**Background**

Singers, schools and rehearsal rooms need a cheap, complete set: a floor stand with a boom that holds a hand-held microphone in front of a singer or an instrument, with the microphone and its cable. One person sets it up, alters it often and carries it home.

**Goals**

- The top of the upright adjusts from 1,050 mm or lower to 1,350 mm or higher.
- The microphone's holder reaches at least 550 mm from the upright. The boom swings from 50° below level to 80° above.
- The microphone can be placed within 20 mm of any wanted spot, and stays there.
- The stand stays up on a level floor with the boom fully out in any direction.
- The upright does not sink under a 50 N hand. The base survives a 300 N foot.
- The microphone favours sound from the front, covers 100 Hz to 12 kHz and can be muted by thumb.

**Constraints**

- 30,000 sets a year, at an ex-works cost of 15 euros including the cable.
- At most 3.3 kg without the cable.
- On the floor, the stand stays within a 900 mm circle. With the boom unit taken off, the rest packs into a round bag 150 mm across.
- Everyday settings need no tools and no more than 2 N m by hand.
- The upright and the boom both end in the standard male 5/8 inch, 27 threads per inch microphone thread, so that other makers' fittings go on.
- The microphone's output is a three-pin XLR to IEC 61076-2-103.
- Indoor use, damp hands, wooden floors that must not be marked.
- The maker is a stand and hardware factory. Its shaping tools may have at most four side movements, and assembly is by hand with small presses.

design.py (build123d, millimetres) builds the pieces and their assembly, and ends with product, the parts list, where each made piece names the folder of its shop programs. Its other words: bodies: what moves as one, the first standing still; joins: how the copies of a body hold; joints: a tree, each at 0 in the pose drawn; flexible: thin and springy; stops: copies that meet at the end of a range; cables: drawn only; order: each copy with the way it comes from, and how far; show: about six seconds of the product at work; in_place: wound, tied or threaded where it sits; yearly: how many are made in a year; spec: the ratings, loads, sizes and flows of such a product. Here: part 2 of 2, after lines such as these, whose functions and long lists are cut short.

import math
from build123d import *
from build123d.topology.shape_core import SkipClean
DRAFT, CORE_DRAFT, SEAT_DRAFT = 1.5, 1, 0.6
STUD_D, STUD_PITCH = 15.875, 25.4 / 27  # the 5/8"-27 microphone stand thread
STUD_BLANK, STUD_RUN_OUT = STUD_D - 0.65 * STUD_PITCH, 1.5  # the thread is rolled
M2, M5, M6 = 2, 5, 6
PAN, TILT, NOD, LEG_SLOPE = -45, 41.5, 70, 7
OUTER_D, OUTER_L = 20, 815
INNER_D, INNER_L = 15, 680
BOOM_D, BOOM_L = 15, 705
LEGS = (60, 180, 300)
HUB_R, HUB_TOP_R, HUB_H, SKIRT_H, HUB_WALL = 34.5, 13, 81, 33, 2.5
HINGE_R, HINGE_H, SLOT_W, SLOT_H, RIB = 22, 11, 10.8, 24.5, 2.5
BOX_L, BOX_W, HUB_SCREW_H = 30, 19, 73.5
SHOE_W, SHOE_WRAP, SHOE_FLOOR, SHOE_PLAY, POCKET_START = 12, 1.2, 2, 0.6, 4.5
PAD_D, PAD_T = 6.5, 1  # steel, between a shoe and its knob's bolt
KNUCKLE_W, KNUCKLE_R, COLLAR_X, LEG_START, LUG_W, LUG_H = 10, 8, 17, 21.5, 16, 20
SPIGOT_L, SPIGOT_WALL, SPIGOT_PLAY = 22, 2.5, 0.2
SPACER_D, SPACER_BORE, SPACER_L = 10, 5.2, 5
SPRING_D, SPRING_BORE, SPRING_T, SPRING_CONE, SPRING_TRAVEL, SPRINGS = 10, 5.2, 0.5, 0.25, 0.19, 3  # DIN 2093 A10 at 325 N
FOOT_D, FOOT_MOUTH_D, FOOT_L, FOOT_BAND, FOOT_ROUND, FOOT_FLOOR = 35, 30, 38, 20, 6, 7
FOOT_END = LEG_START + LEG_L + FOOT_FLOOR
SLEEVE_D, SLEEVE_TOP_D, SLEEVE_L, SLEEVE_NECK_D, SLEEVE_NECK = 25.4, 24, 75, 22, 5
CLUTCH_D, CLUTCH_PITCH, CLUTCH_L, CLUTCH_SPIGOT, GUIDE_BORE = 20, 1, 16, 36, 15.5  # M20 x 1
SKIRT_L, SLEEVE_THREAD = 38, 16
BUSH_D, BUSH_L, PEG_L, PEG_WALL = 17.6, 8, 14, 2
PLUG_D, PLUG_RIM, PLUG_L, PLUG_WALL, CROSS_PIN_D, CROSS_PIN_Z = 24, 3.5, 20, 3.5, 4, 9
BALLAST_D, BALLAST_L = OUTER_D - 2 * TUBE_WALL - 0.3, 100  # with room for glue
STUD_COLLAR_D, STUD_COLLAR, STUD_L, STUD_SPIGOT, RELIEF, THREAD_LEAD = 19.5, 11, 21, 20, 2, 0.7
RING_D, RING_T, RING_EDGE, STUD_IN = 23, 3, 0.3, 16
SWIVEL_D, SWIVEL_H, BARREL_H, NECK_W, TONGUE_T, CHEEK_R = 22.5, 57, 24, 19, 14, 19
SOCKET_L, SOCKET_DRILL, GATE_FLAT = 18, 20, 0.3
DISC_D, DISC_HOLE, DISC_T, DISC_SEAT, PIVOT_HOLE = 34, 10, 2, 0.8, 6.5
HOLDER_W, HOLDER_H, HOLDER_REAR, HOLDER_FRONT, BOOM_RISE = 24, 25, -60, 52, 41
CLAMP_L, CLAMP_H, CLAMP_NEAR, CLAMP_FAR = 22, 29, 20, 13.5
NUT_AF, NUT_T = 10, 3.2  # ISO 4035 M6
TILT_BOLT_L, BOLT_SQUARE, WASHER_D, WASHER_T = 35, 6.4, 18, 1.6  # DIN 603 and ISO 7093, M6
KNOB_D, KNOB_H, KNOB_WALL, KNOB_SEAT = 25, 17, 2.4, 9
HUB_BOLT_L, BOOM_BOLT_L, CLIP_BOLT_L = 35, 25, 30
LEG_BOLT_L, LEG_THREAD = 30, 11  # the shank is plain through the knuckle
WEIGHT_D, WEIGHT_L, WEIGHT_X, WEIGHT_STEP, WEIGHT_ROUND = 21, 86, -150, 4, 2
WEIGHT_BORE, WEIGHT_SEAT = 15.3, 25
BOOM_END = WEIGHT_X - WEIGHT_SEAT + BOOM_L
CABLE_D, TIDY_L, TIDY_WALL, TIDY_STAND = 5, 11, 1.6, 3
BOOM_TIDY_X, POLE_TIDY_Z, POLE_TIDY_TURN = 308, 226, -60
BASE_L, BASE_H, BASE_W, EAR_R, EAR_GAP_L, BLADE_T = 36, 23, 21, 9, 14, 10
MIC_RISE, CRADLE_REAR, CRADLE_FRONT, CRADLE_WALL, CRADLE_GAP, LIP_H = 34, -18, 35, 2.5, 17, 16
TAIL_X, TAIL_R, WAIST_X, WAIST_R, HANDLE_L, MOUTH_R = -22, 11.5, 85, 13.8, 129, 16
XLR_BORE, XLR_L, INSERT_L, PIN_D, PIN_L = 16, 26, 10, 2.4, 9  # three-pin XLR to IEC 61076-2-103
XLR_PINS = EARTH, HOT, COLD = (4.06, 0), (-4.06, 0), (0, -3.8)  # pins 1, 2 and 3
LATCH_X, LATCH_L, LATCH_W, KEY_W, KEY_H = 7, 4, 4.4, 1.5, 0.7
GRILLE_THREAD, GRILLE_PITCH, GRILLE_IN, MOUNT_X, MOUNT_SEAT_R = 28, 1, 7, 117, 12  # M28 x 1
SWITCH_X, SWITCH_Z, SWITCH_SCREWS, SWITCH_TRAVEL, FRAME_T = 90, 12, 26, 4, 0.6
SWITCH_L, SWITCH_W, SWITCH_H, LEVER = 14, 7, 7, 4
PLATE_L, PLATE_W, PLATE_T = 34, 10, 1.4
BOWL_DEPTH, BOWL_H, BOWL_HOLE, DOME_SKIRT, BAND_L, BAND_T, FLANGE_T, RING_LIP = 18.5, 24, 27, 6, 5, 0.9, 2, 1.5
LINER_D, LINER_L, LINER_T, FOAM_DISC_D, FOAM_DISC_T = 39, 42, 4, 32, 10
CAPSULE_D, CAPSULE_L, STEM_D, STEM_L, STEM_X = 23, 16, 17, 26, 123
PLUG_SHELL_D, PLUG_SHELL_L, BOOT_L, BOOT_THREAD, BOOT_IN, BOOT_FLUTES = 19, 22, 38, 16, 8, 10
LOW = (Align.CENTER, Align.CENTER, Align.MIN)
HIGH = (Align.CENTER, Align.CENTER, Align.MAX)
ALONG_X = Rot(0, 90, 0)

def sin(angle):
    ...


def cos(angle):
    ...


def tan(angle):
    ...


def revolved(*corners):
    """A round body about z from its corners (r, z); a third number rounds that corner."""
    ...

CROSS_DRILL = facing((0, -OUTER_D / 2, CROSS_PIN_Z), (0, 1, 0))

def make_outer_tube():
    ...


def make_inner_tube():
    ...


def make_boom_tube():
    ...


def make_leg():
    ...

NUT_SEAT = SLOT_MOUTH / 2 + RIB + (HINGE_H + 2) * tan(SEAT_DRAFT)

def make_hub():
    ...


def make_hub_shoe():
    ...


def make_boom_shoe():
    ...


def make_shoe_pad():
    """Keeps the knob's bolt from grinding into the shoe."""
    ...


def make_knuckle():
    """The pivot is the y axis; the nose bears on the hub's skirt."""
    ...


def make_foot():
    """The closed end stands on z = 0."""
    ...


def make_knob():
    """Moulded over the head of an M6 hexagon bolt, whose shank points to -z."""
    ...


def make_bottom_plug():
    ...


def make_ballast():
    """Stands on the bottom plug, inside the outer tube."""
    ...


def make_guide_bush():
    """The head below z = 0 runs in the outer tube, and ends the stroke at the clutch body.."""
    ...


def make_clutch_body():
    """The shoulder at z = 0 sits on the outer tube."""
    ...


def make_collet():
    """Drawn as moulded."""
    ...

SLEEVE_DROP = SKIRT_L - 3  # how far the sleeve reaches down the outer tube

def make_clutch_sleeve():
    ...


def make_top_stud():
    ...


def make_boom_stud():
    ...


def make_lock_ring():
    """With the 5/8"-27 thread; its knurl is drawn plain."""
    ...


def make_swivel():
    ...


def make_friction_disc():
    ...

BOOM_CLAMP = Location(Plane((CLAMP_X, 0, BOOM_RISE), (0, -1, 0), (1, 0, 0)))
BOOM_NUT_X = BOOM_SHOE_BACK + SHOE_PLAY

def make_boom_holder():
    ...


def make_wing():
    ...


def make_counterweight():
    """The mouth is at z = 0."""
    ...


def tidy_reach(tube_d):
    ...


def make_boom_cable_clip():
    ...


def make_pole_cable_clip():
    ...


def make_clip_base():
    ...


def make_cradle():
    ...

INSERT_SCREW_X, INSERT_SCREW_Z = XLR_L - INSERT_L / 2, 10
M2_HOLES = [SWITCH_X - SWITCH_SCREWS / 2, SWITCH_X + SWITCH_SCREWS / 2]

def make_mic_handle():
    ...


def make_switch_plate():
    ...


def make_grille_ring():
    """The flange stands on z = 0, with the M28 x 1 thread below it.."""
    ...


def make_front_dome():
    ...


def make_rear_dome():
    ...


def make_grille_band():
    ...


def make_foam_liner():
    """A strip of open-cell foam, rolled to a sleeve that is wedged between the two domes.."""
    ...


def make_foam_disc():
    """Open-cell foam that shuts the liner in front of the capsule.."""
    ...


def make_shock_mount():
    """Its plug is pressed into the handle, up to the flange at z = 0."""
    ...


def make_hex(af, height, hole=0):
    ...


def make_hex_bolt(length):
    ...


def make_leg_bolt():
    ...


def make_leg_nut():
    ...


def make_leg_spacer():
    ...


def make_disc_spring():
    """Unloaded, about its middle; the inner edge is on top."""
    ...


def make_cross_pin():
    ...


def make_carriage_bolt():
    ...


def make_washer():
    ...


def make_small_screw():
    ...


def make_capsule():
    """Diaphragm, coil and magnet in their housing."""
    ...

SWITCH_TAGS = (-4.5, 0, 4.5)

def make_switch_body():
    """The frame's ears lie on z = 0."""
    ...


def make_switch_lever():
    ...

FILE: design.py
def make_xlr_insert():
    """In the handle's coordinates."""
    with BuildPart() as insert:
        with Locations(Plane.YZ.offset(XLR_L)):
            Cylinder(XLR_BORE / 2 - 0.05, INSERT_L, align=HIGH)
            with Locations(*XLR_PINS):
                Cylinder(PIN_D / 2, INSERT_L + PIN_L, align=HIGH)
                Cylinder(1, 5, align=LOW)
        with Locations((INSERT_SCREW_X, 0, 3)):
            Cylinder(M2 / 2, XLR_BORE, align=LOW, mode=Mode.SUBTRACT)
    return insert.part


def make_plug_shell():
    """The cable's female plug, in the handle's coordinates."""
    r, nose, end = PLUG_SHELL_D / 2, XLR_BORE / 2 - 0.15, XLR_L - INSERT_L - 0.2
    with BuildPart() as shell:
        add(ALONG_X * revolved((0, BOOT_IN - PLUG_SHELL_L), (BOOT_THREAD / 2, BOOT_IN - PLUG_SHELL_L), (BOOT_THREAD / 2, -PLUG_SHELL_L),
                               (r, -PLUG_SHELL_L), (r, -17), (r - 0.7, -16.5), (r - 0.7, -15), (r, -14.5), (r, 0, 0.8),
                               (nose, 0), (nose, end), (0, end)))
        with Locations(Plane.YZ.offset(end)):
            with Locations(*XLR_PINS):
                Cylinder(PIN_D / 2, PIN_L + 1, align=HIGH, mode=Mode.SUBTRACT)
        with BuildSketch(Plane.XZ):  # the latch's barb and button
            Polygon((LATCH_X - 1.9, nose - 1), (LATCH_X + 1.9, nose - 1), (LATCH_X + 1.9, nose), (LATCH_X - 1.9, nose + 0.8), align=None)
            Polygon((-12, r - 1), (-3, r - 1), (-4, r + 1.2), (-11, r + 2.5), align=None)
        extrude(amount=LATCH_W / 2 - 0.5, both=True)
        with Locations((end - 3, 0, nose)):
            Box(5, KEY_W, 2 * KEY_H)
    return shell.part


def make_plug_boot():
    """From the shell's end at z = 0 to the cable."""
    r = PLUG_SHELL_D / 2
    with BuildPart() as boot:
        add(revolved((0, -BOOT_IN), (BOOT_THREAD / 2, -BOOT_IN), (BOOT_THREAD / 2, 0), (r, 0), (r - 0.5, 14, 20), (4.5, BOOT_L, 1),
                     (CABLE_D / 2, BOOT_L), (CABLE_D / 2, 2), (0, 2)))
        with Locations((0, 0, 1.5)), PolarLocations(r + 0.6, BOOT_FLUTES):
            Cylinder(1.6, BOOT_L, align=LOW, mode=Mode.SUBTRACT)
    return boot.part


def make_far_plug():
    """The cable's male plug, from the end of its boot at z = 0.."""
    r, end = PLUG_SHELL_D / 2, BOOT_L + PLUG_SHELL_L + 10
    with BuildPart() as plug:
        add(revolved((0, 0), (4.5, 0), (r, BOOT_L - 14), (r, end), (XLR_BORE / 2, end), (XLR_BORE / 2, end - 16), (0, end - 16)))
        with Locations(*[(x, y, end - 16) for x, y in XLR_PINS]):
            Cylinder(PIN_D / 2, PIN_L, align=LOW)
    return plug.part


# ---------------------------------------------------------------- Where everything stands
HINGE_Z = (FOOT_END - FOOT_ROUND) * sin(LEG_SLOPE) + (FOOT_D / 2 - FOOT_ROUND) * cos(LEG_SLOPE) + FOOT_ROUND
HUB_Z = HINGE_Z - HINGE_H
TUBE_TOP = HUB_Z + OUTER_L
SLEEVE_Z = TUBE_TOP - SLEEVE_DROP
STUD_Z = SLEEVE_Z + SLEEVE_L + CLUTCH_PITCH
SWIVEL_Z = STUD_Z + STUD_COLLAR + STUD_L - STUD_IN
BASE_X = BOOM_END + STUD_L - STUD_IN

HUB = Pos(0, 0, HUB_Z)
HUB_CLAMP = HUB * Pos(0, 0, HUB_SCREW_H)
HINGES = [Rot(0, 0, turn) * Pos(HINGE_R, 0, HINGE_Z) for turn in LEGS]
PRESSED = Pos(0, (SLOT_W - KNUCKLE_W) / 2 - KNUCKLE_R * tan(SEAT_DRAFT), 0)  # against the far rib
SPREAD = [hinge * PRESSED * Rot(0, LEG_SLOPE, 0) for hinge in HINGES]
HEAD = Pos(0, 0, SWIVEL_Z + SWIVEL_H) * Rot(0, 0, PAN)
HOLDER = HEAD * Rot(0, -TILT, 0)
BOOM = HOLDER * Pos(0, 0, BOOM_RISE) * ALONG_X
CLIP = HOLDER * Pos(BASE_X + BASE_L, 0, BOOM_RISE)
CRADLE = CLIP * Rot(0, NOD, 0)
MIC = CRADLE * Pos(TAIL_X, 0, MIC_RISE)
MIC_AXIS = MIC * ALONG_X
SWITCH = MIC * Pos(SWITCH_X, 0, SWITCH_Z)
BALL_X = HANDLE_L + FLANGE_T + BOWL_H
NEAR_SIDE, FAR_SIDE = Rot(90, 0, 0), Rot(-90, 0, 0)  # turn z to -y and to +y
SPACERS = [hinge * PRESSED * NEAR_SIDE * Pos(0, 0, KNUCKLE_W / 2) for hinge in HINGES]
SPRING_FITTED = SPRING_T + SPRING_CONE - SPRING_TRAVEL
SPRING_STACK = [Pos(0, 0, SPACER_L + (k + 0.5) * SPRING_FITTED) * Rot(180 * k, 0, 0) for k in range(SPRINGS)]  # each the other way up
PADS = [HUB_CLAMP * ALONG_X * Pos(0, 0, OUTER_D / 2 + SHOE_FLOOR), HOLDER * BOOM_CLAMP * ALONG_X * Pos(0, 0, BOOM_D / 2 + SHOE_FLOOR)]
HUB_BOLT = PADS[0] * Pos(0, 0, PAD_T + HUB_BOLT_L)
BOOM_BOLT = PADS[1] * Pos(0, 0, PAD_T + BOOM_BOLT_L)
CLIP_BOLT = CLIP * FAR_SIDE * Pos(0, 0, BASE_W / 2 + KNOB_SEAT)
BOOM_TIDY = BOOM * Pos(0, 0, BOOM_TIDY_X) * Rot(0, 0, 200)
POLE_TIDY = Pos(0, 0, POLE_TIDY_Z) * Rot(0, 0, POLE_TIDY_TURN)
FAR_PLUG = Pos(145, -470, PLUG_SHELL_D / 2) * Rot(0, 0, -105) * ALONG_X

if __name__ == "__main__":
    knuckle, leg, foot, leg_bolt, leg_nut = make_knuckle(), make_leg(), make_foot(), make_leg_bolt(), make_leg_nut()
    spacer, spring = make_leg_spacer(), make_disc_spring()
    knob, ring, disc, screw = make_knob(), make_lock_ring(), make_friction_disc(), make_small_screw()
    shoe_pad = make_shoe_pad()
    assembly = Compound(children=[
        HUB * make_hub(),  # Hub-1
        *[place * knuckle for place in SPREAD],  # Knuckle
        *[place * ALONG_X * Pos(0, 0, LEG_START) * leg for place in SPREAD],  # Leg
        *[place * Pos(FOOT_END, 0, 0) * Rot(0, -90, 0) * foot for place in SPREAD],  # Foot
        *[place * spacer for place in SPACERS],  # Leg spacer
        *[place * layer * spring for place in SPACERS for layer in SPRING_STACK],  # Disc spring
        *[place * Pos(0, 0, SPACER_L + SPRINGS * SPRING_FITTED) * leg_bolt for place in SPACERS],  # Leg bolt
        *[place * FAR_SIDE * Pos(0, 0, NUT_SEAT) * Rot(0, 0, 30) * leg_nut for place in HINGES],  # Leg nut
        HUB_CLAMP * make_hub_shoe(),  # Hub shoe-1
        *[place * shoe_pad for place in PADS],  # Shoe pad
        HUB_BOLT * make_hex_bolt(HUB_BOLT_L),  # Hub bolt-1
        *[place * Pos(0, 0, -KNOB_SEAT) * knob for place in (HUB_BOLT, BOOM_BOLT, CLIP_BOLT)],  # Knob
        HUB * make_outer_tube(),  # Outer tube-1
        HUB * make_bottom_plug(),  # Bottom plug-1
        HUB * Pos(0, 0, PLUG_L) * make_ballast(),  # Ballast-1
        HUB * CROSS_DRILL.location * make_cross_pin(),  # Plug pin-1
        POLE_TIDY * make_pole_cable_clip(),  # Pole cable clip-1
        Pos(0, 0, TUBE_TOP) * make_clutch_body(),  # Clutch body-1
        Pos(0, 0, TUBE_TOP + CLUTCH_L) * make_collet(),  # Collet-1
        Pos(0, 0, SLEEVE_Z) * make_clutch_sleeve(),  # Clutch sleeve-1
        Pos(0, 0, STUD_Z - INNER_L) * make_inner_tube(),  # Inner tube-1
        Pos(0, 0, STUD_Z - INNER_L) * make_guide_bush(),  # Guide bush-1
        Pos(0, 0, STUD_Z) * make_top_stud(),  # Top stud-1
        *[place * ring for place in (Pos(0, 0, SWIVEL_Z - RING_T), BOOM * Pos(0, 0, BASE_X - RING_T))],  # Lock ring
        HEAD * make_swivel(),  # Swivel-1
        *[HEAD * side * Pos(0, 0, TONGUE_T / 2 - DISC_SEAT) * disc for side in (NEAR_SIDE, FAR_SIDE)],  # Friction disc
        HOLDER * make_boom_holder(),  # Boom holder-1
        HOLDER * NEAR_SIDE * Pos(0, 0, HOLDER_W / 2) * make_carriage_bolt(),  # Tilt bolt-1
        HOLDER * FAR_SIDE * Pos(0, 0, HOLDER_W / 2) * make_washer(),  # Washer-1
        HOLDER * FAR_SIDE * Pos(0, 0, HOLDER_W / 2 + WASHER_T) * Rot(0, 0, 90) * make_wing(),  # Wing-1
        HOLDER * BOOM_CLAMP * make_boom_shoe(),  # Boom shoe-1
        HOLDER * BOOM_CLAMP * ALONG_X * Pos(0, 0, BOOM_NUT_X) * make_hex(NUT_AF, NUT_T, M6),  # Boom nut-1
        BOOM_BOLT * make_hex_bolt(BOOM_BOLT_L),  # Boom bolt-1
        BOOM * Pos(0, 0, BOOM_END - BOOM_L) * make_boom_tube(),  # Boom tube-1
        BOOM * Pos(0, 0, WEIGHT_X) * make_counterweight(),  # Counterweight-1
        BOOM * Pos(0, 0, BOOM_END) * make_boom_stud(),  # Boom stud-1
        BOOM_TIDY * make_boom_cable_clip(),  # Boom cable clip-1
        CLIP * make_clip_base(),  # Clip base-1
        CLIP * NEAR_SIDE * Pos(0, 0, BASE_W / 2 - NUT_T) * make_hex(NUT_AF, NUT_T, M6),  # Clip nut-1
        CLIP_BOLT * make_hex_bolt(CLIP_BOLT_L),  # Clip bolt-1
        CRADLE * make_cradle(),  # Cradle-1
        MIC * make_mic_handle(),  # Mic handle-1
        MIC * make_xlr_insert(),  # XLR insert-1
        MIC * Pos(INSERT_SCREW_X, 0, INSERT_SCREW_Z) * screw,  # Small screw-1
        *[MIC * Pos(x, 0, SWITCH_Z + FRAME_T + PLATE_T) * screw for x in M2_HOLES],  # Small screw
        SWITCH * make_switch_body(),  # Switch body-1
        SWITCH * Pos(SWITCH_TRAVEL / 2, 0, 0) * make_switch_lever(),  # Switch lever-1
        SWITCH * Pos(0, 0, FRAME_T) * make_switch_plate(),  # Switch plate-1
        MIC_AXIS * Pos(0, 0, MOUNT_X) * make_shock_mount(),  # Shock mount-1
        MIC_AXIS * Pos(0, 0, STEM_X) * make_capsule(),  # Capsule-1
        MIC_AXIS * Pos(0, 0, HANDLE_L) * make_grille_ring(),  # Grille ring-1
        MIC_AXIS * Pos(0, 0, HANDLE_L + FLANGE_T) * make_rear_dome(),  # Rear dome-1
        MIC_AXIS * Pos(0, 0, BALL_X - BAND_L / 2) * make_grille_band(),  # Grille band-1
        MIC_AXIS * Pos(0, 0, BALL_X) * make_front_dome(),  # Front dome-1

        MIC_AXIS * Pos(0, 0, BALL_X - LINER_L / 2) * make_foam_liner(),  # Foam liner-1
        MIC_AXIS * Pos(0, 0, BALL_X + LINER_L / 2) * make_foam_disc(),  # Foam disc-1
        MIC * make_plug_shell(),  # Plug shell-1
        MIC * Pos(-PLUG_SHELL_L, 0, 0) * Rot(0, -90, 0) * make_plug_boot(),  # Plug boot-1
        FAR_PLUG * make_far_plug(),  # Far plug-1
    ])


def point(place, x=0, y=0, z=0):
    return [round(v, 3) for v in (place * Pos(x, y, z)).position]


def way(place, x=0, y=0, z=0):
    return [round(v, 5) for v in (place * Pos(x, y, z)).position - place.position]


def made(folder, material, finish, **more):
    return {"folder": folder, "material": material, "finish": finish, **more}


def thread(male, d, pitch, start, end):
    return {"male": male, "d": d, "pitch": pitch, "from": start, "to": end}


def stud_thread(male, start, end):
    return [thread(male, STUD_D, STUD_PITCH, start, end)]


def joint(name, kind, on, moves, place, axis, span, **more):
    return {"name": name, "type": kind, "on": on, "moves": moves, "at": point(place), "axis": way(place, *axis), "range": span, **more}


def put(copy, place, axis, travel):
    return {"put": [copy], "from": way(place, *axis), "travel": travel}


def cable(d, finish, stations):
    """A smooth run through (body, point)."""
    spots = [Vector(p) for _, p in stations]
    heads = [((spots[min(k + 1, len(spots) - 1)] - p).normalized() if k < len(spots) - 1 else Vector())
             + ((p - spots[k - 1]).normalized() if k else Vector()) for k, p in enumerate(spots)]
    return {"d": d, "finish": finish, "through": [[body, list(p), list(head.normalized())] for (body, _), p, head in zip(stations, spots, heads)]}


def wire(finish, *spots):
    return cable(1, finish, [("microphone", point(MIC, *p)) for p in spots])

X, Y, Z, BACK, NEARER, DOWN = (1, 0, 0), (0, 1, 0), (0, 0, 1), (-1, 0, 0), (0, -1, 0), (0, 0, -1)
FLOOR = Location()
STEEL, TURNED, NYLON, ACETAL = "mild steel S235", "free-cutting steel 11SMnPb30", "PA6-GF30", "acetal (POM)"
ALUMINIUM, HEADED = "aluminium A380", "cold-heading steel C10C"
BLACK, GRILLE, PLASTIC, RUBBER = "black paint", "#3a3d44 paint", "black plastic", "black rubber"
SWITCH_UNIT, LEAD = "slide switch SPDT, 26 mm ears, 4 mm travel", "microphone cable 6.1 m with 3-pin XLR plugs"
LIFT = TUBE_TOP - CLUTCH_SPIGOT - (STUD_Z - INNER_L)
POLE_TIDY_RUN = SLEEVE_Z - POLE_TIDY_Z - TIDY_L / 2
HUB_RUN = SLEEVE_Z - TIDY_L - HUB_Z - HUB_H
BOOM_TIDY_RUN = BASE_X - RING_T - BOOM_TIDY_X - TIDY_L / 2
REACH = [HOLDER_FRONT + TIDY_L + RING_T - BASE_X, HOLDER_REAR - WEIGHT_X]
MIC_RUN = CRADLE_FRONT - TAIL_X + PLUG_SHELL_L + BOOT_L
TAG_Z = SWITCH_Z - SWITCH_H - 3.5

product = {
    "name": "Tripod boom stand with microphone",
    "yearly": 30000,
    "pieces": {
        "Hub": made("hub", "zinc", BLACK),
        "Knuckle": made("knuckle", "zinc", BLACK),
        "Leg": made("leg", STEEL, BLACK),
        "Foot": made("foot", "rubber EPDM", RUBBER),
        "Hub shoe": made("hub_shoe", NYLON, PLASTIC),
        "Shoe pad": made("shoe_pad", STEEL, "zinc steel"),
        "Knob": made("knob", "PA6", PLASTIC),
        "Outer tube": made("outer_tube", STEEL, BLACK),
        "Bottom plug": made("bottom_plug", "PA6", PLASTIC),
        "Ballast": made("ballast", TURNED, "blackened steel"),
        "Pole cable clip": made("pole_cable_clip", ACETAL, PLASTIC, flexible=True),
        "Clutch body": made("clutch_body", STEEL, "zinc steel", threads=[thread(True, CLUTCH_D, CLUTCH_PITCH, [0, 0, RELIEF], [0, 0, CLUTCH_L])]),
        "Collet": made("collet", ACETAL, PLASTIC, flexible=True),
        "Clutch sleeve": made("clutch_sleeve", NYLON, PLASTIC,
                              threads=[thread(False, CLUTCH_D, CLUTCH_PITCH, [0, 0, SKIRT_L], [0, 0, SKIRT_L + SLEEVE_THREAD])]),
        "Inner tube": made("inner_tube", STEEL, BLACK),
        "Guide bush": made("guide_bush", ACETAL, PLASTIC),
        "Top stud": made("top_stud", HEADED, "blackened steel", threads=stud_thread(True, [0, 0, STUD_COLLAR + STUD_RUN_OUT], [0, 0, STUD_COLLAR + STUD_L])),
        "Lock ring": made("lock_ring", TURNED, "chrome", threads=stud_thread(False, [0, 0, 0], [0, 0, RING_T])),
        "Swivel": made("swivel", ALUMINIUM, BLACK, threads=stud_thread(False, [0, 0, -SWIVEL_H], [0, 0, SOCKET_L - SWIVEL_H])),
        "Friction disc": made("friction_disc", "rubber NBR", RUBBER),
        "Boom holder": made("boom_holder", NYLON, PLASTIC),
        "Wing": made("wing", ALUMINIUM, BLACK),
        "Boom shoe": made("boom_shoe", NYLON, PLASTIC),
        "Boom tube": made("boom_tube", STEEL, BLACK),
        "Counterweight": made("counterweight", TURNED, BLACK),
        "Boom stud": made("boom_stud", HEADED, "blackened steel", threads=stud_thread(True, [0, 0, 0], [0, 0, STUD_L])),
        "Boom cable clip": made("boom_cable_clip", ACETAL, PLASTIC, flexible=True),
        "Clip base": made("clip_base", "ABS", PLASTIC, threads=stud_thread(False, [-BASE_L, 0, 0], [SOCKET_L - BASE_L, 0, 0])),
        "Cradle": made("cradle", "PA6", PLASTIC),
        "Mic handle": made("mic_handle", "zinc", "#2b2d31 paint",
                           threads=[thread(False, GRILLE_THREAD, GRILLE_PITCH, [HANDLE_L, 0, 0], [HANDLE_L - GRILLE_IN - 2, 0, 0])]),
        "Switch plate": made("switch_plate", "ABS", PLASTIC),
        "Shock mount": made("shock_mount", "rubber NR", RUBBER),
        "Grille ring": made("grille_ring", STEEL, GRILLE, threads=[thread(True, GRILLE_THREAD, GRILLE_PITCH, [0, 0, -GRILLE_IN], [0, 0, -RELIEF])]),
        "Grille band": made("grille_band", STEEL, GRILLE),
        "Foam liner": made("foam_liner", "foam", "black foam"),
        "Foam disc": made("foam_disc", "foam", "black foam"),
        "Leg bolt": {"bought": f"socket head bolt M5 x {LEG_BOLT_L}, made to order with {LEG_THREAD} mm of thread and a plain 5 mm shank, class 8.8, zinc plated",
                     "material": "zinc steel", "finish": "zinc steel", "grams": 6.6,
                     "threads": [thread(True, M5, 0.8, [0, 0, -LEG_BOLT_L], [0, 0, LEG_THREAD - LEG_BOLT_L])]},
        "Leg nut": {"bought": "ISO7040 M5"},
        "Leg spacer": {"bought": "steel round spacer M5 x 5, bore 5.2, outside 10", "material": STEEL, "finish": "zinc steel", "grams": 2.2},
        "Disc spring": {"bought": "disc spring DIN 2093 A, 10 x 5.2 x 0.5, 325 N", "material": "spring steel 51CrV4", "finish": "phosphated, dark grey",
                        "grams": 0.22, "flexible": True},
        "Plug pin": {"bought": f"ISO2338 {CROSS_PIN_D}x{OUTER_D}"},
        "Hub bolt": {"bought": f"ISO4017 M6x{HUB_BOLT_L}", "finish": "blackened steel"},
        "Boom bolt": {"bought": f"ISO4017 M6x{BOOM_BOLT_L}", "finish": "blackened steel"},
        "Clip bolt": {"bought": f"ISO4017 M6x{CLIP_BOLT_L}"},
        "Clip nut": {"bought": "ISO4035 M6"},
        "Boom nut": {"bought": "ISO4035 M6"},
        "Washer": {"bought": "large or penny washer ISO7093 M6, 18 x 1.6, zinc steel", "material": "mild steel", "finish": "zinc steel", "grams": 2.8},
        "Small screw": {"bought": "ISO7045 M2x6"},
        "Tilt bolt": {"bought": "carriage bolt M6 x 35, DIN 603 with full 6 mm shank, class 4.6, zinc plated", "material": "zinc steel", "finish": "zinc steel",
                      "grams": 10, "threads": [thread(True, M6, 1, [0, 0, -TILT_BOLT_L], [0, 0, 18 - TILT_BOLT_L])]},
        "Capsule": {"bought": "dynamic microphone capsule, cardioid, 600 ohm, 80 Hz to 14 kHz", "material": "ABS", "finish": PLASTIC, "grams": 35},
        "Rear dome": {"bought": "woven steel wire mesh cup for a 50 mm ball, open end, bare", "material": STEEL, "finish": GRILLE, "grams": 6},
        "Front dome": {"bought": "woven steel wire mesh dome for a 50 mm ball, bare", "material": STEEL, "finish": GRILLE, "grams": 8},
        "Switch body": {"bought": SWITCH_UNIT, "material": "zinc steel", "finish": "blackened steel", "grams": 2.5},
        "Switch lever": {"bought": SWITCH_UNIT, "material": "pom", "finish": PLASTIC, "grams": 0.3},
        "XLR insert": {"bought": "XLR insert, 3 pins, male, pin 1 linked to its earth tab", "material": "PBT-GF30", "finish": PLASTIC, "grams": 5,
                       "threads": [thread(False, M2, 0.4, [INSERT_SCREW_X, 0, 3], [INSERT_SCREW_X, 0, XLR_BORE / 2])]},
        "Plug shell": {"bought": LEAD, "material": "zinc", "finish": "nickel", "grams": 28,
                       "threads": [thread(False, BOOT_THREAD, 1, [-PLUG_SHELL_L, 0, 0], [BOOT_IN - PLUG_SHELL_L, 0, 0])]},
        "Plug boot": {"bought": LEAD, "material": "PA6", "finish": PLASTIC, "grams": 6, "threads": [thread(True, BOOT_THREAD, 1, [0, 0, -BOOT_IN], [0, 0, 0])]},
        "Far plug": {"bought": "XLR cable plug, 3 pins, male, as supplied on the microphone cable", "material": "zinc", "finish": "nickel", "grams": 30},
    },
    "bodies": {
        "upright": ["Outer tube-1", "Bottom plug-1", "Plug pin-1", "Ballast-1", "Clutch body-1", "Collet-1"],
        "hub": ["Hub-1", "Hub shoe-1", "Shoe pad-1", *(f"Leg {part}-{k}" for part in ("bolt", "nut", "spacer") for k in (1, 2, 3)),
                *(f"Disc spring-{k + 1}" for k in range(len(LEGS) * SPRINGS))],
        **{f"leg {k}": [f"Knuckle-{k}", f"Leg-{k}", f"Foot-{k}"] for k in (1, 2, 3)},
        "hub knob": ["Knob-1", "Hub bolt-1"],
        "pole clip": ["Pole cable clip-1"],
        "sleeve": ["Clutch sleeve-1"],
        "post": ["Inner tube-1", "Guide bush-1", "Top stud-1", "Lock ring-1", "Swivel-1", "Friction disc-1", "Friction disc-2"],
        "holder": ["Boom holder-1", "Tilt bolt-1", "Washer-1", "Boom shoe-1", "Shoe pad-2", "Boom nut-1"],
        "wing": ["Wing-1"],
        "boom knob": ["Knob-2", "Boom bolt-1"],
        "boom": ["Boom tube-1", "Counterweight-1", "Boom stud-1", "Lock ring-2", "Clip base-1", "Clip nut-1"],
        "boom clip": ["Boom cable clip-1"],
        "clip knob": ["Knob-3", "Clip bolt-1"],
        "cradle": ["Cradle-1"],
        "microphone": ["Mic handle-1", "XLR insert-1", "Small screw-1", "Small screw-2", "Small screw-3", "Switch body-1", "Switch plate-1",
                       "Shock mount-1", "Capsule-1", "Grille ring-1", "Rear dome-1", "Grille band-1", "Front dome-1", "Foam liner-1",
                       "Foam disc-1", "Plug shell-1", "Plug boot-1"],
        "lever": ["Switch lever-1"],
    },
    "joins": [  # tubes are crimped on assembly, into a groove or on a knurl; they are drawn plain
        *([f"Knuckle-{k}", f"Leg-{k}", "crimp"] for k in (1, 2, 3)),
        *([f"Foot-{k}", f"Leg-{k}", "press"] for k in (1, 2, 3)),
        ["Knob-1", "Hub bolt-1", "overmould"], ["Knob-2", "Boom bolt-1", "overmould"], ["Knob-3", "Clip bolt-1", "overmould"],
        ["Ballast-1", "Outer tube-1", "glue"], ["Shoe pad-1", "Hub shoe-1", "press"], ["Shoe pad-2", "Boom shoe-1", "press"],
        ["Plug pin-1", "Bottom plug-1", "press"], ["Clutch body-1", "Outer tube-1", "press"], ["Guide bush-1", "Inner tube-1", "crimp"],
        ["Top stud-1", "Inner tube-1", "crimp"], ["Boom stud-1", "Boom tube-1", "crimp"], ["Counterweight-1", "Boom tube-1", "glue"],
        ["Friction disc-1", "Swivel-1", "press"], ["Friction disc-2", "Swivel-1", "press"], ["Boom nut-1", "Boom holder-1", "press"],
        ["Capsule-1", "Shock mount-1", "press"], ["Shock mount-1", "Mic handle-1", "press"], ["Foam disc-1", "Foam liner-1", "press"],
        ["Plug shell-1", "Mic handle-1", "snap"],  # its sprung latch, which the button frees, is drawn fixed
        # The ball is soft-soldered bare and painted as one; its foams go in afterwards, folded, through the ring
        ["Rear dome-1", "Grille ring-1", "solder"], ["Grille band-1", "Rear dome-1", "solder"], ["Grille band-1", "Front dome-1", "solder"],
    ],
    "joints": [
        joint("hub knob", "screw", "hub", "hub knob", HUB_BOLT, Z, [0, 18 * 360], pitch=1, comes_out=True),
        joint("pole clip", "turn-slide", "upright", "pole clip", POLE_TIDY, Z, [HUB_Z + HUB_H + TIDY_L / 2 - POLE_TIDY_Z, POLE_TIDY_RUN],
              holds_by=["Pole cable clip-1", "Outer tube-1"]),
        joint("hub", "turn-slide", "upright", "hub", HUB, Z, [0, HUB_RUN], holds_by=["Hub shoe-1", "Outer tube-1"], lifted=True,
              after={"hub knob": 360, "pole clip.slide": POLE_TIDY_RUN}),
        *(joint(f"fold {k}", "hinge", "hub", f"leg {k}", hinge, Y, [0, 89 - LEG_SLOPE], holds_by=[f"Knuckle-{k}", "Hub-1"], lifted=True,
                after={"hub knob": 360, "pole clip.slide": POLE_TIDY_RUN, "hub.slide": 420}) for k, hinge in enumerate(HINGES, 1)),
        # One turn frees the collet; with the inner tube raised, the sleeve can also be screwed right off
        joint("clutch", "screw", "upright", "sleeve", Pos(0, 0, TUBE_TOP), Z, [0, 360], pitch=CLUTCH_PITCH),
        joint("height", "turn-slide", "upright", "post", Pos(0, 0, TUBE_TOP), Z, [0, LIFT], holds_by=["Collet-1", "Inner tube-1"], after={"clutch": 360}),
        joint("tilt", "hinge", "post", "holder", HEAD, NEARER, [-110, 52], holds_by=["Friction disc-1", "Boom holder-1"], after={"wing": 360}),
        joint("wing", "screw", "holder", "wing", HOLDER, Y, [0, 12 * 360], pitch=1, comes_out=True),
        joint("boom knob", "screw", "holder", "boom knob", BOOM_BOLT, Z, [0, 11 * 360], pitch=1, comes_out=True),
        joint("reach", "turn-slide", "holder", "boom", BOOM, Z, REACH, holds_by=["Boom shoe-1", "Boom tube-1"],
              after={"boom knob": 360, "boom clip.slide": BOOM_TIDY_RUN}),
        joint("boom clip", "turn-slide", "boom", "boom clip", BOOM_TIDY, Z, [HOLDER_FRONT + TIDY_L / 2 - BOOM_TIDY_X, BOOM_TIDY_RUN],
              holds_by=["Boom cable clip-1", "Boom tube-1"]),
        joint("clip knob", "screw", "boom", "clip knob", CLIP_BOLT, Z, [0, 4 * 360], pitch=1, comes_out=True),
        joint("aim", "hinge", "boom", "cradle", CLIP, Y, [-75, 100], holds_by=["Cradle-1", "Clip base-1"], after={"clip knob": 180}),
        joint("take", "turn-slide", "cradle", "microphone", MIC, X, [0, MIC_RUN], holds_by=["Cradle-1", "Mic handle-1"], comes_out=True),
        joint("switch", "slide", "microphone", "lever", SWITCH, BACK, [0, SWITCH_TRAVEL], holds_by=["Switch lever-1", "Switch body-1"]),
    ],
    "stops": [
        *({"joint": f"fold {k}", "at": 0, "between": [f"Knuckle-{k}", "Hub-1"]} for k in (1, 2, 3)),
        {"joint": "hub.slide", "at": 0, "between": ["Hub-1", "Bottom plug-1"]},
        {"joint": "height.slide", "at": LIFT, "between": ["Guide bush-1", "Clutch body-1"]},
        {"joint": "reach.slide", "at": REACH[1], "between": ["Counterweight-1", "Boom holder-1"]},
    ],
    "cables": [
        cable(CABLE_D, "#38393b rubber", [  # about half of its 6.1 m is drawn
            ("microphone", point(MIC, -PLUG_SHELL_L - BOOT_L + 10)), ("microphone", point(MIC, -PLUG_SHELL_L - BOOT_L)),
            *(("boom", p) for p in [(230, -230, 1456), (208, -208, 1427), (187, -187, 1387), (174, -174, 1345), (164, -164, 1291)]),
            *(("boom clip", point(BOOM_TIDY, tidy_reach(BOOM_D), 0, z)) for z in (TIDY_L, -TIDY_L)),
            *(("holder", p) for p in [(93, -101, 1188), (50, -66, 1138), (9, -36, 1087)]),
            *(("holder", point(HEAD, x, -CLAMP_NEAR - 2.75, z)) for x, z in ((13, 72), (10, 58), (8, 44))),
            ("holder", (-19, -23, 1001)),
            ("post", (-19, -22, 953)),
            *(("upright", p) for p in [(-5, -24, 908), (12, -22, 840), (26, -22, 757), (44, -24, 702), (77, -28, 647), (102, -30, 591),
                                       (137, -35, 522), (193, -40, 455), (149, -35, 391), (109, -30, 327), (58, -24, 291), (21, -15, 260)]),
            *(("pole clip", point(POLE_TIDY, tidy_reach(OUTER_D), 0, z)) for z in (TIDY_L / 2, -TIDY_L)),
            *(("upright", p) for p in [(14, -18, 190), (34, -26, 163), (81, -45, 117), (124, -62, 85), (143, -40, 52), (112, -18, 24),
                                       (93, -35, 10), (110, -84, 4), (149, -145, 3), (192, -184, 3), (221, -168, 3), (181, -135, 6),
                                       (138, -140, 11), (114, -140, 19), (126, -128, 25), (152, -132, 26), (182, -169, 26), (196, -240, 33),
                                       (189, -315, 42), (180, -354, 36), (168, -388, 12), (156, -427, 4), point(FAR_PLUG)])]),
        # The capsule feeds pins 2 and 3; slid back, the switch shorts them.
        wire("red plastic", (STEM_X - 4, 3.5, 0), (SWITCH_X + 16, 3, -1), (SWITCH_X, 0.5, TAG_Z)),
        wire("red plastic", (SWITCH_X, 0.5, TAG_Z), (SWITCH_X - 12, 3, 0), (XLR_L + 25, -3, 1), (XLR_L + 5, *HOT)),
        wire("white plastic", (STEM_X - 4, -3.5, 0), (SWITCH_X + 8, -4, -2), (SWITCH_X + SWITCH_TAGS[0], -0.5, TAG_Z)),
        wire("white plastic", (SWITCH_X + SWITCH_TAGS[0], -0.5, TAG_Z), (SWITCH_X - 20, -1, -3), (XLR_L + 5, *COLD)),
    ],
    "order": [
        {"put": ["Outer tube-1"]},
        put("Ballast-1", FLOOR, DOWN, PLUG_L + BALLAST_L + 5),
        put("Bottom plug-1", FLOOR, DOWN, PLUG_L + 5),
        put("Plug pin-1", FLOOR, NEARER, OUTER_D + 5),
        {"group": "base", "steps": [
            {"put": ["Hub-1"]},
            *(step for k, (hinge, spread) in enumerate(zip(HINGES, SPREAD), 1) for step in (
                {"group": f"leg {k}", "steps": [{"put": [f"Leg-{k}"]}, put(f"Knuckle-{k}", spread, BACK, SPIGOT_L + 5), put(f"Foot-{k}", spread, X, FOOT_L)]},
                {"group": f"pivot {k}", "steps": [{"put": [f"Leg bolt-{k}"]}, *(put(f"Disc spring-{k * SPRINGS - n}", hinge, Y, LEG_BOLT_L + 5) for n in range(SPRINGS)),
                                                  put(f"Leg spacer-{k}", hinge, Y, LEG_BOLT_L + 5)]},
                put(f"@leg {k}", hinge, X, 30), put(f"Leg nut-{k}", hinge, DOWN, 20), put(f"@pivot {k}", hinge, NEARER, 55))),
            {"group": "hub shoe", "steps": [{"put": ["Hub shoe-1"]}, put("Shoe pad-1", FLOOR, X, 10)]},
            put("@hub shoe", FLOOR, Z, 20),
            {"group": "hub knob", "steps": [{"put": ["Hub bolt-1"]}, put("Knob-1", HUB_BOLT, Z, KNOB_H)]},
            put("@hub knob", HUB_BOLT, Z, 25)]},
        put("@base", FLOOR, Z, OUTER_L + 60),
        {"group": "inner", "steps": [
            {"put": ["Inner tube-1"]}, put("Top stud-1", FLOOR, Z, STUD_SPIGOT + 5),
            *(put(f"{part}-1", FLOOR, DOWN, INNER_L + 5) for part in ("Clutch sleeve", "Collet", "Clutch body")),
            put("Guide bush-1", FLOOR, DOWN, PEG_L + 5)]},
        put("@inner", FLOOR, Z, INNER_L),  # the clutch body is pressed home with a split punch, the sleeve slid up
        put("Lock ring-1", FLOOR, Z, STUD_L + 5),
        put("Swivel-1", FLOOR, Z, STUD_L),
        put("Friction disc-1", HEAD, NEARER, 10),
        put("Friction disc-2", HEAD, Y, 10),
        put("Boom holder-1", HOLDER, Z, 60),
        put("Tilt bolt-1", HOLDER, NEARER, TILT_BOLT_L + 5),
        put("Washer-1", HOLDER, Y, 20),
        put("Wing-1", HOLDER, Y, 20),
        put("Boom nut-1", HOLDER, X, 25),
        {"group": "boom shoe", "steps": [{"put": ["Boom shoe-1"]}, put("Shoe pad-2", HOLDER, NEARER, 10)]},
        put("@boom shoe", HOLDER, X, 25),
        {"group": "boom", "steps": [{"put": ["Boom tube-1"]}, put("Boom stud-1", HOLDER, X, STUD_SPIGOT + 5)]},
        put("@boom", HOLDER, X, 250),
        put("Counterweight-1", HOLDER, BACK, WEIGHT_SEAT + 5),
        {"group": "boom knob", "steps": [{"put": ["Boom bolt-1"]}, put("Knob-2", BOOM_BOLT, Z, KNOB_H)]},
        put("@boom knob", BOOM_BOLT, Z, 20),
        put("Lock ring-2", HOLDER, X, STUD_L + 5),
        put("Clip base-1", HOLDER, X, STUD_L),
        put("Clip nut-1", CLIP, NEARER, 10),
        put("Cradle-1", CLIP, X, 30),
        {"group": "clip knob", "steps": [{"put": ["Clip bolt-1"]}, put("Knob-3", CLIP_BOLT, Z, KNOB_H)]},
        put("@clip knob", CLIP, Y, 30),
        {"group": "microphone", "steps": [
            {"put": ["Mic handle-1"]},
            put("XLR insert-1", MIC, BACK, 35), put("Small screw-1", MIC, Z, 12),
            {"put": ["Switch body-1", "Switch lever-1"], "from": way(MIC, *Z), "travel": 20},
            put("Switch plate-1", MIC, Z, 10), put("Small screw-2", MIC, Z, 12), put("Small screw-3", MIC, Z, 12),
            put("Shock mount-1", MIC, X, 20), put("Capsule-1", MIC, X, 25),
            {"group": "grille", "steps": [{"put": ["Grille ring-1"]}, put("Rear dome-1", MIC, X, 10), put("Grille band-1", MIC, X, 10),
                                          put("Front dome-1", MIC, X, 10), {"put": ["Foam liner-1"], "in_place": "opened"},
                                          put("Foam disc-1", MIC, BACK, 60)]},
            put("@grille", MIC, X, 50)]},

        put("@microphone", MIC, X, 70),
        {"put": ["Plug shell-1", "Plug boot-1"], "from": way(MIC, *BACK), "travel": 25},
        put("Far plug-1", FLOOR, Z, 30),
        put("Boom cable clip-1", BOOM_TIDY, X, 25),
        put("Pole cable clip-1", POLE_TIDY, X, 30),
    ],
    "spec": {"grams": 3200, "mates": [["Top stud-1", "5/8-27"], ["Boom stud-1", "5/8-27"]],
             "loads": [{"joint": "tilt", "newton_metres": 3.5}, {"on": "Top stud-1", "newtons": 50, "way": DOWN}]},
    "show": [
        {"move": {"clutch": 360}, "seconds": 0.5}, {"move": {"height.slide": 320}, "seconds": 1.2}, {"move": {"clutch": 0, "wing": 360}, "seconds": 0.5},
        {"move": {"tilt": -35}, "seconds": 1.2}, {"move": {"wing": 0, "boom knob": 360}, "seconds": 0.5}, {"move": {"reach.slide": -150}, "seconds": 0.8},
        {"move": {"boom knob": 0, "clip knob": 180}, "seconds": 0.4}, {"move": {"aim": 22}, "seconds": 0.6},
        {"move": {"clip knob": 0, "switch": SWITCH_TRAVEL}, "seconds": 0.5},
    ],
}
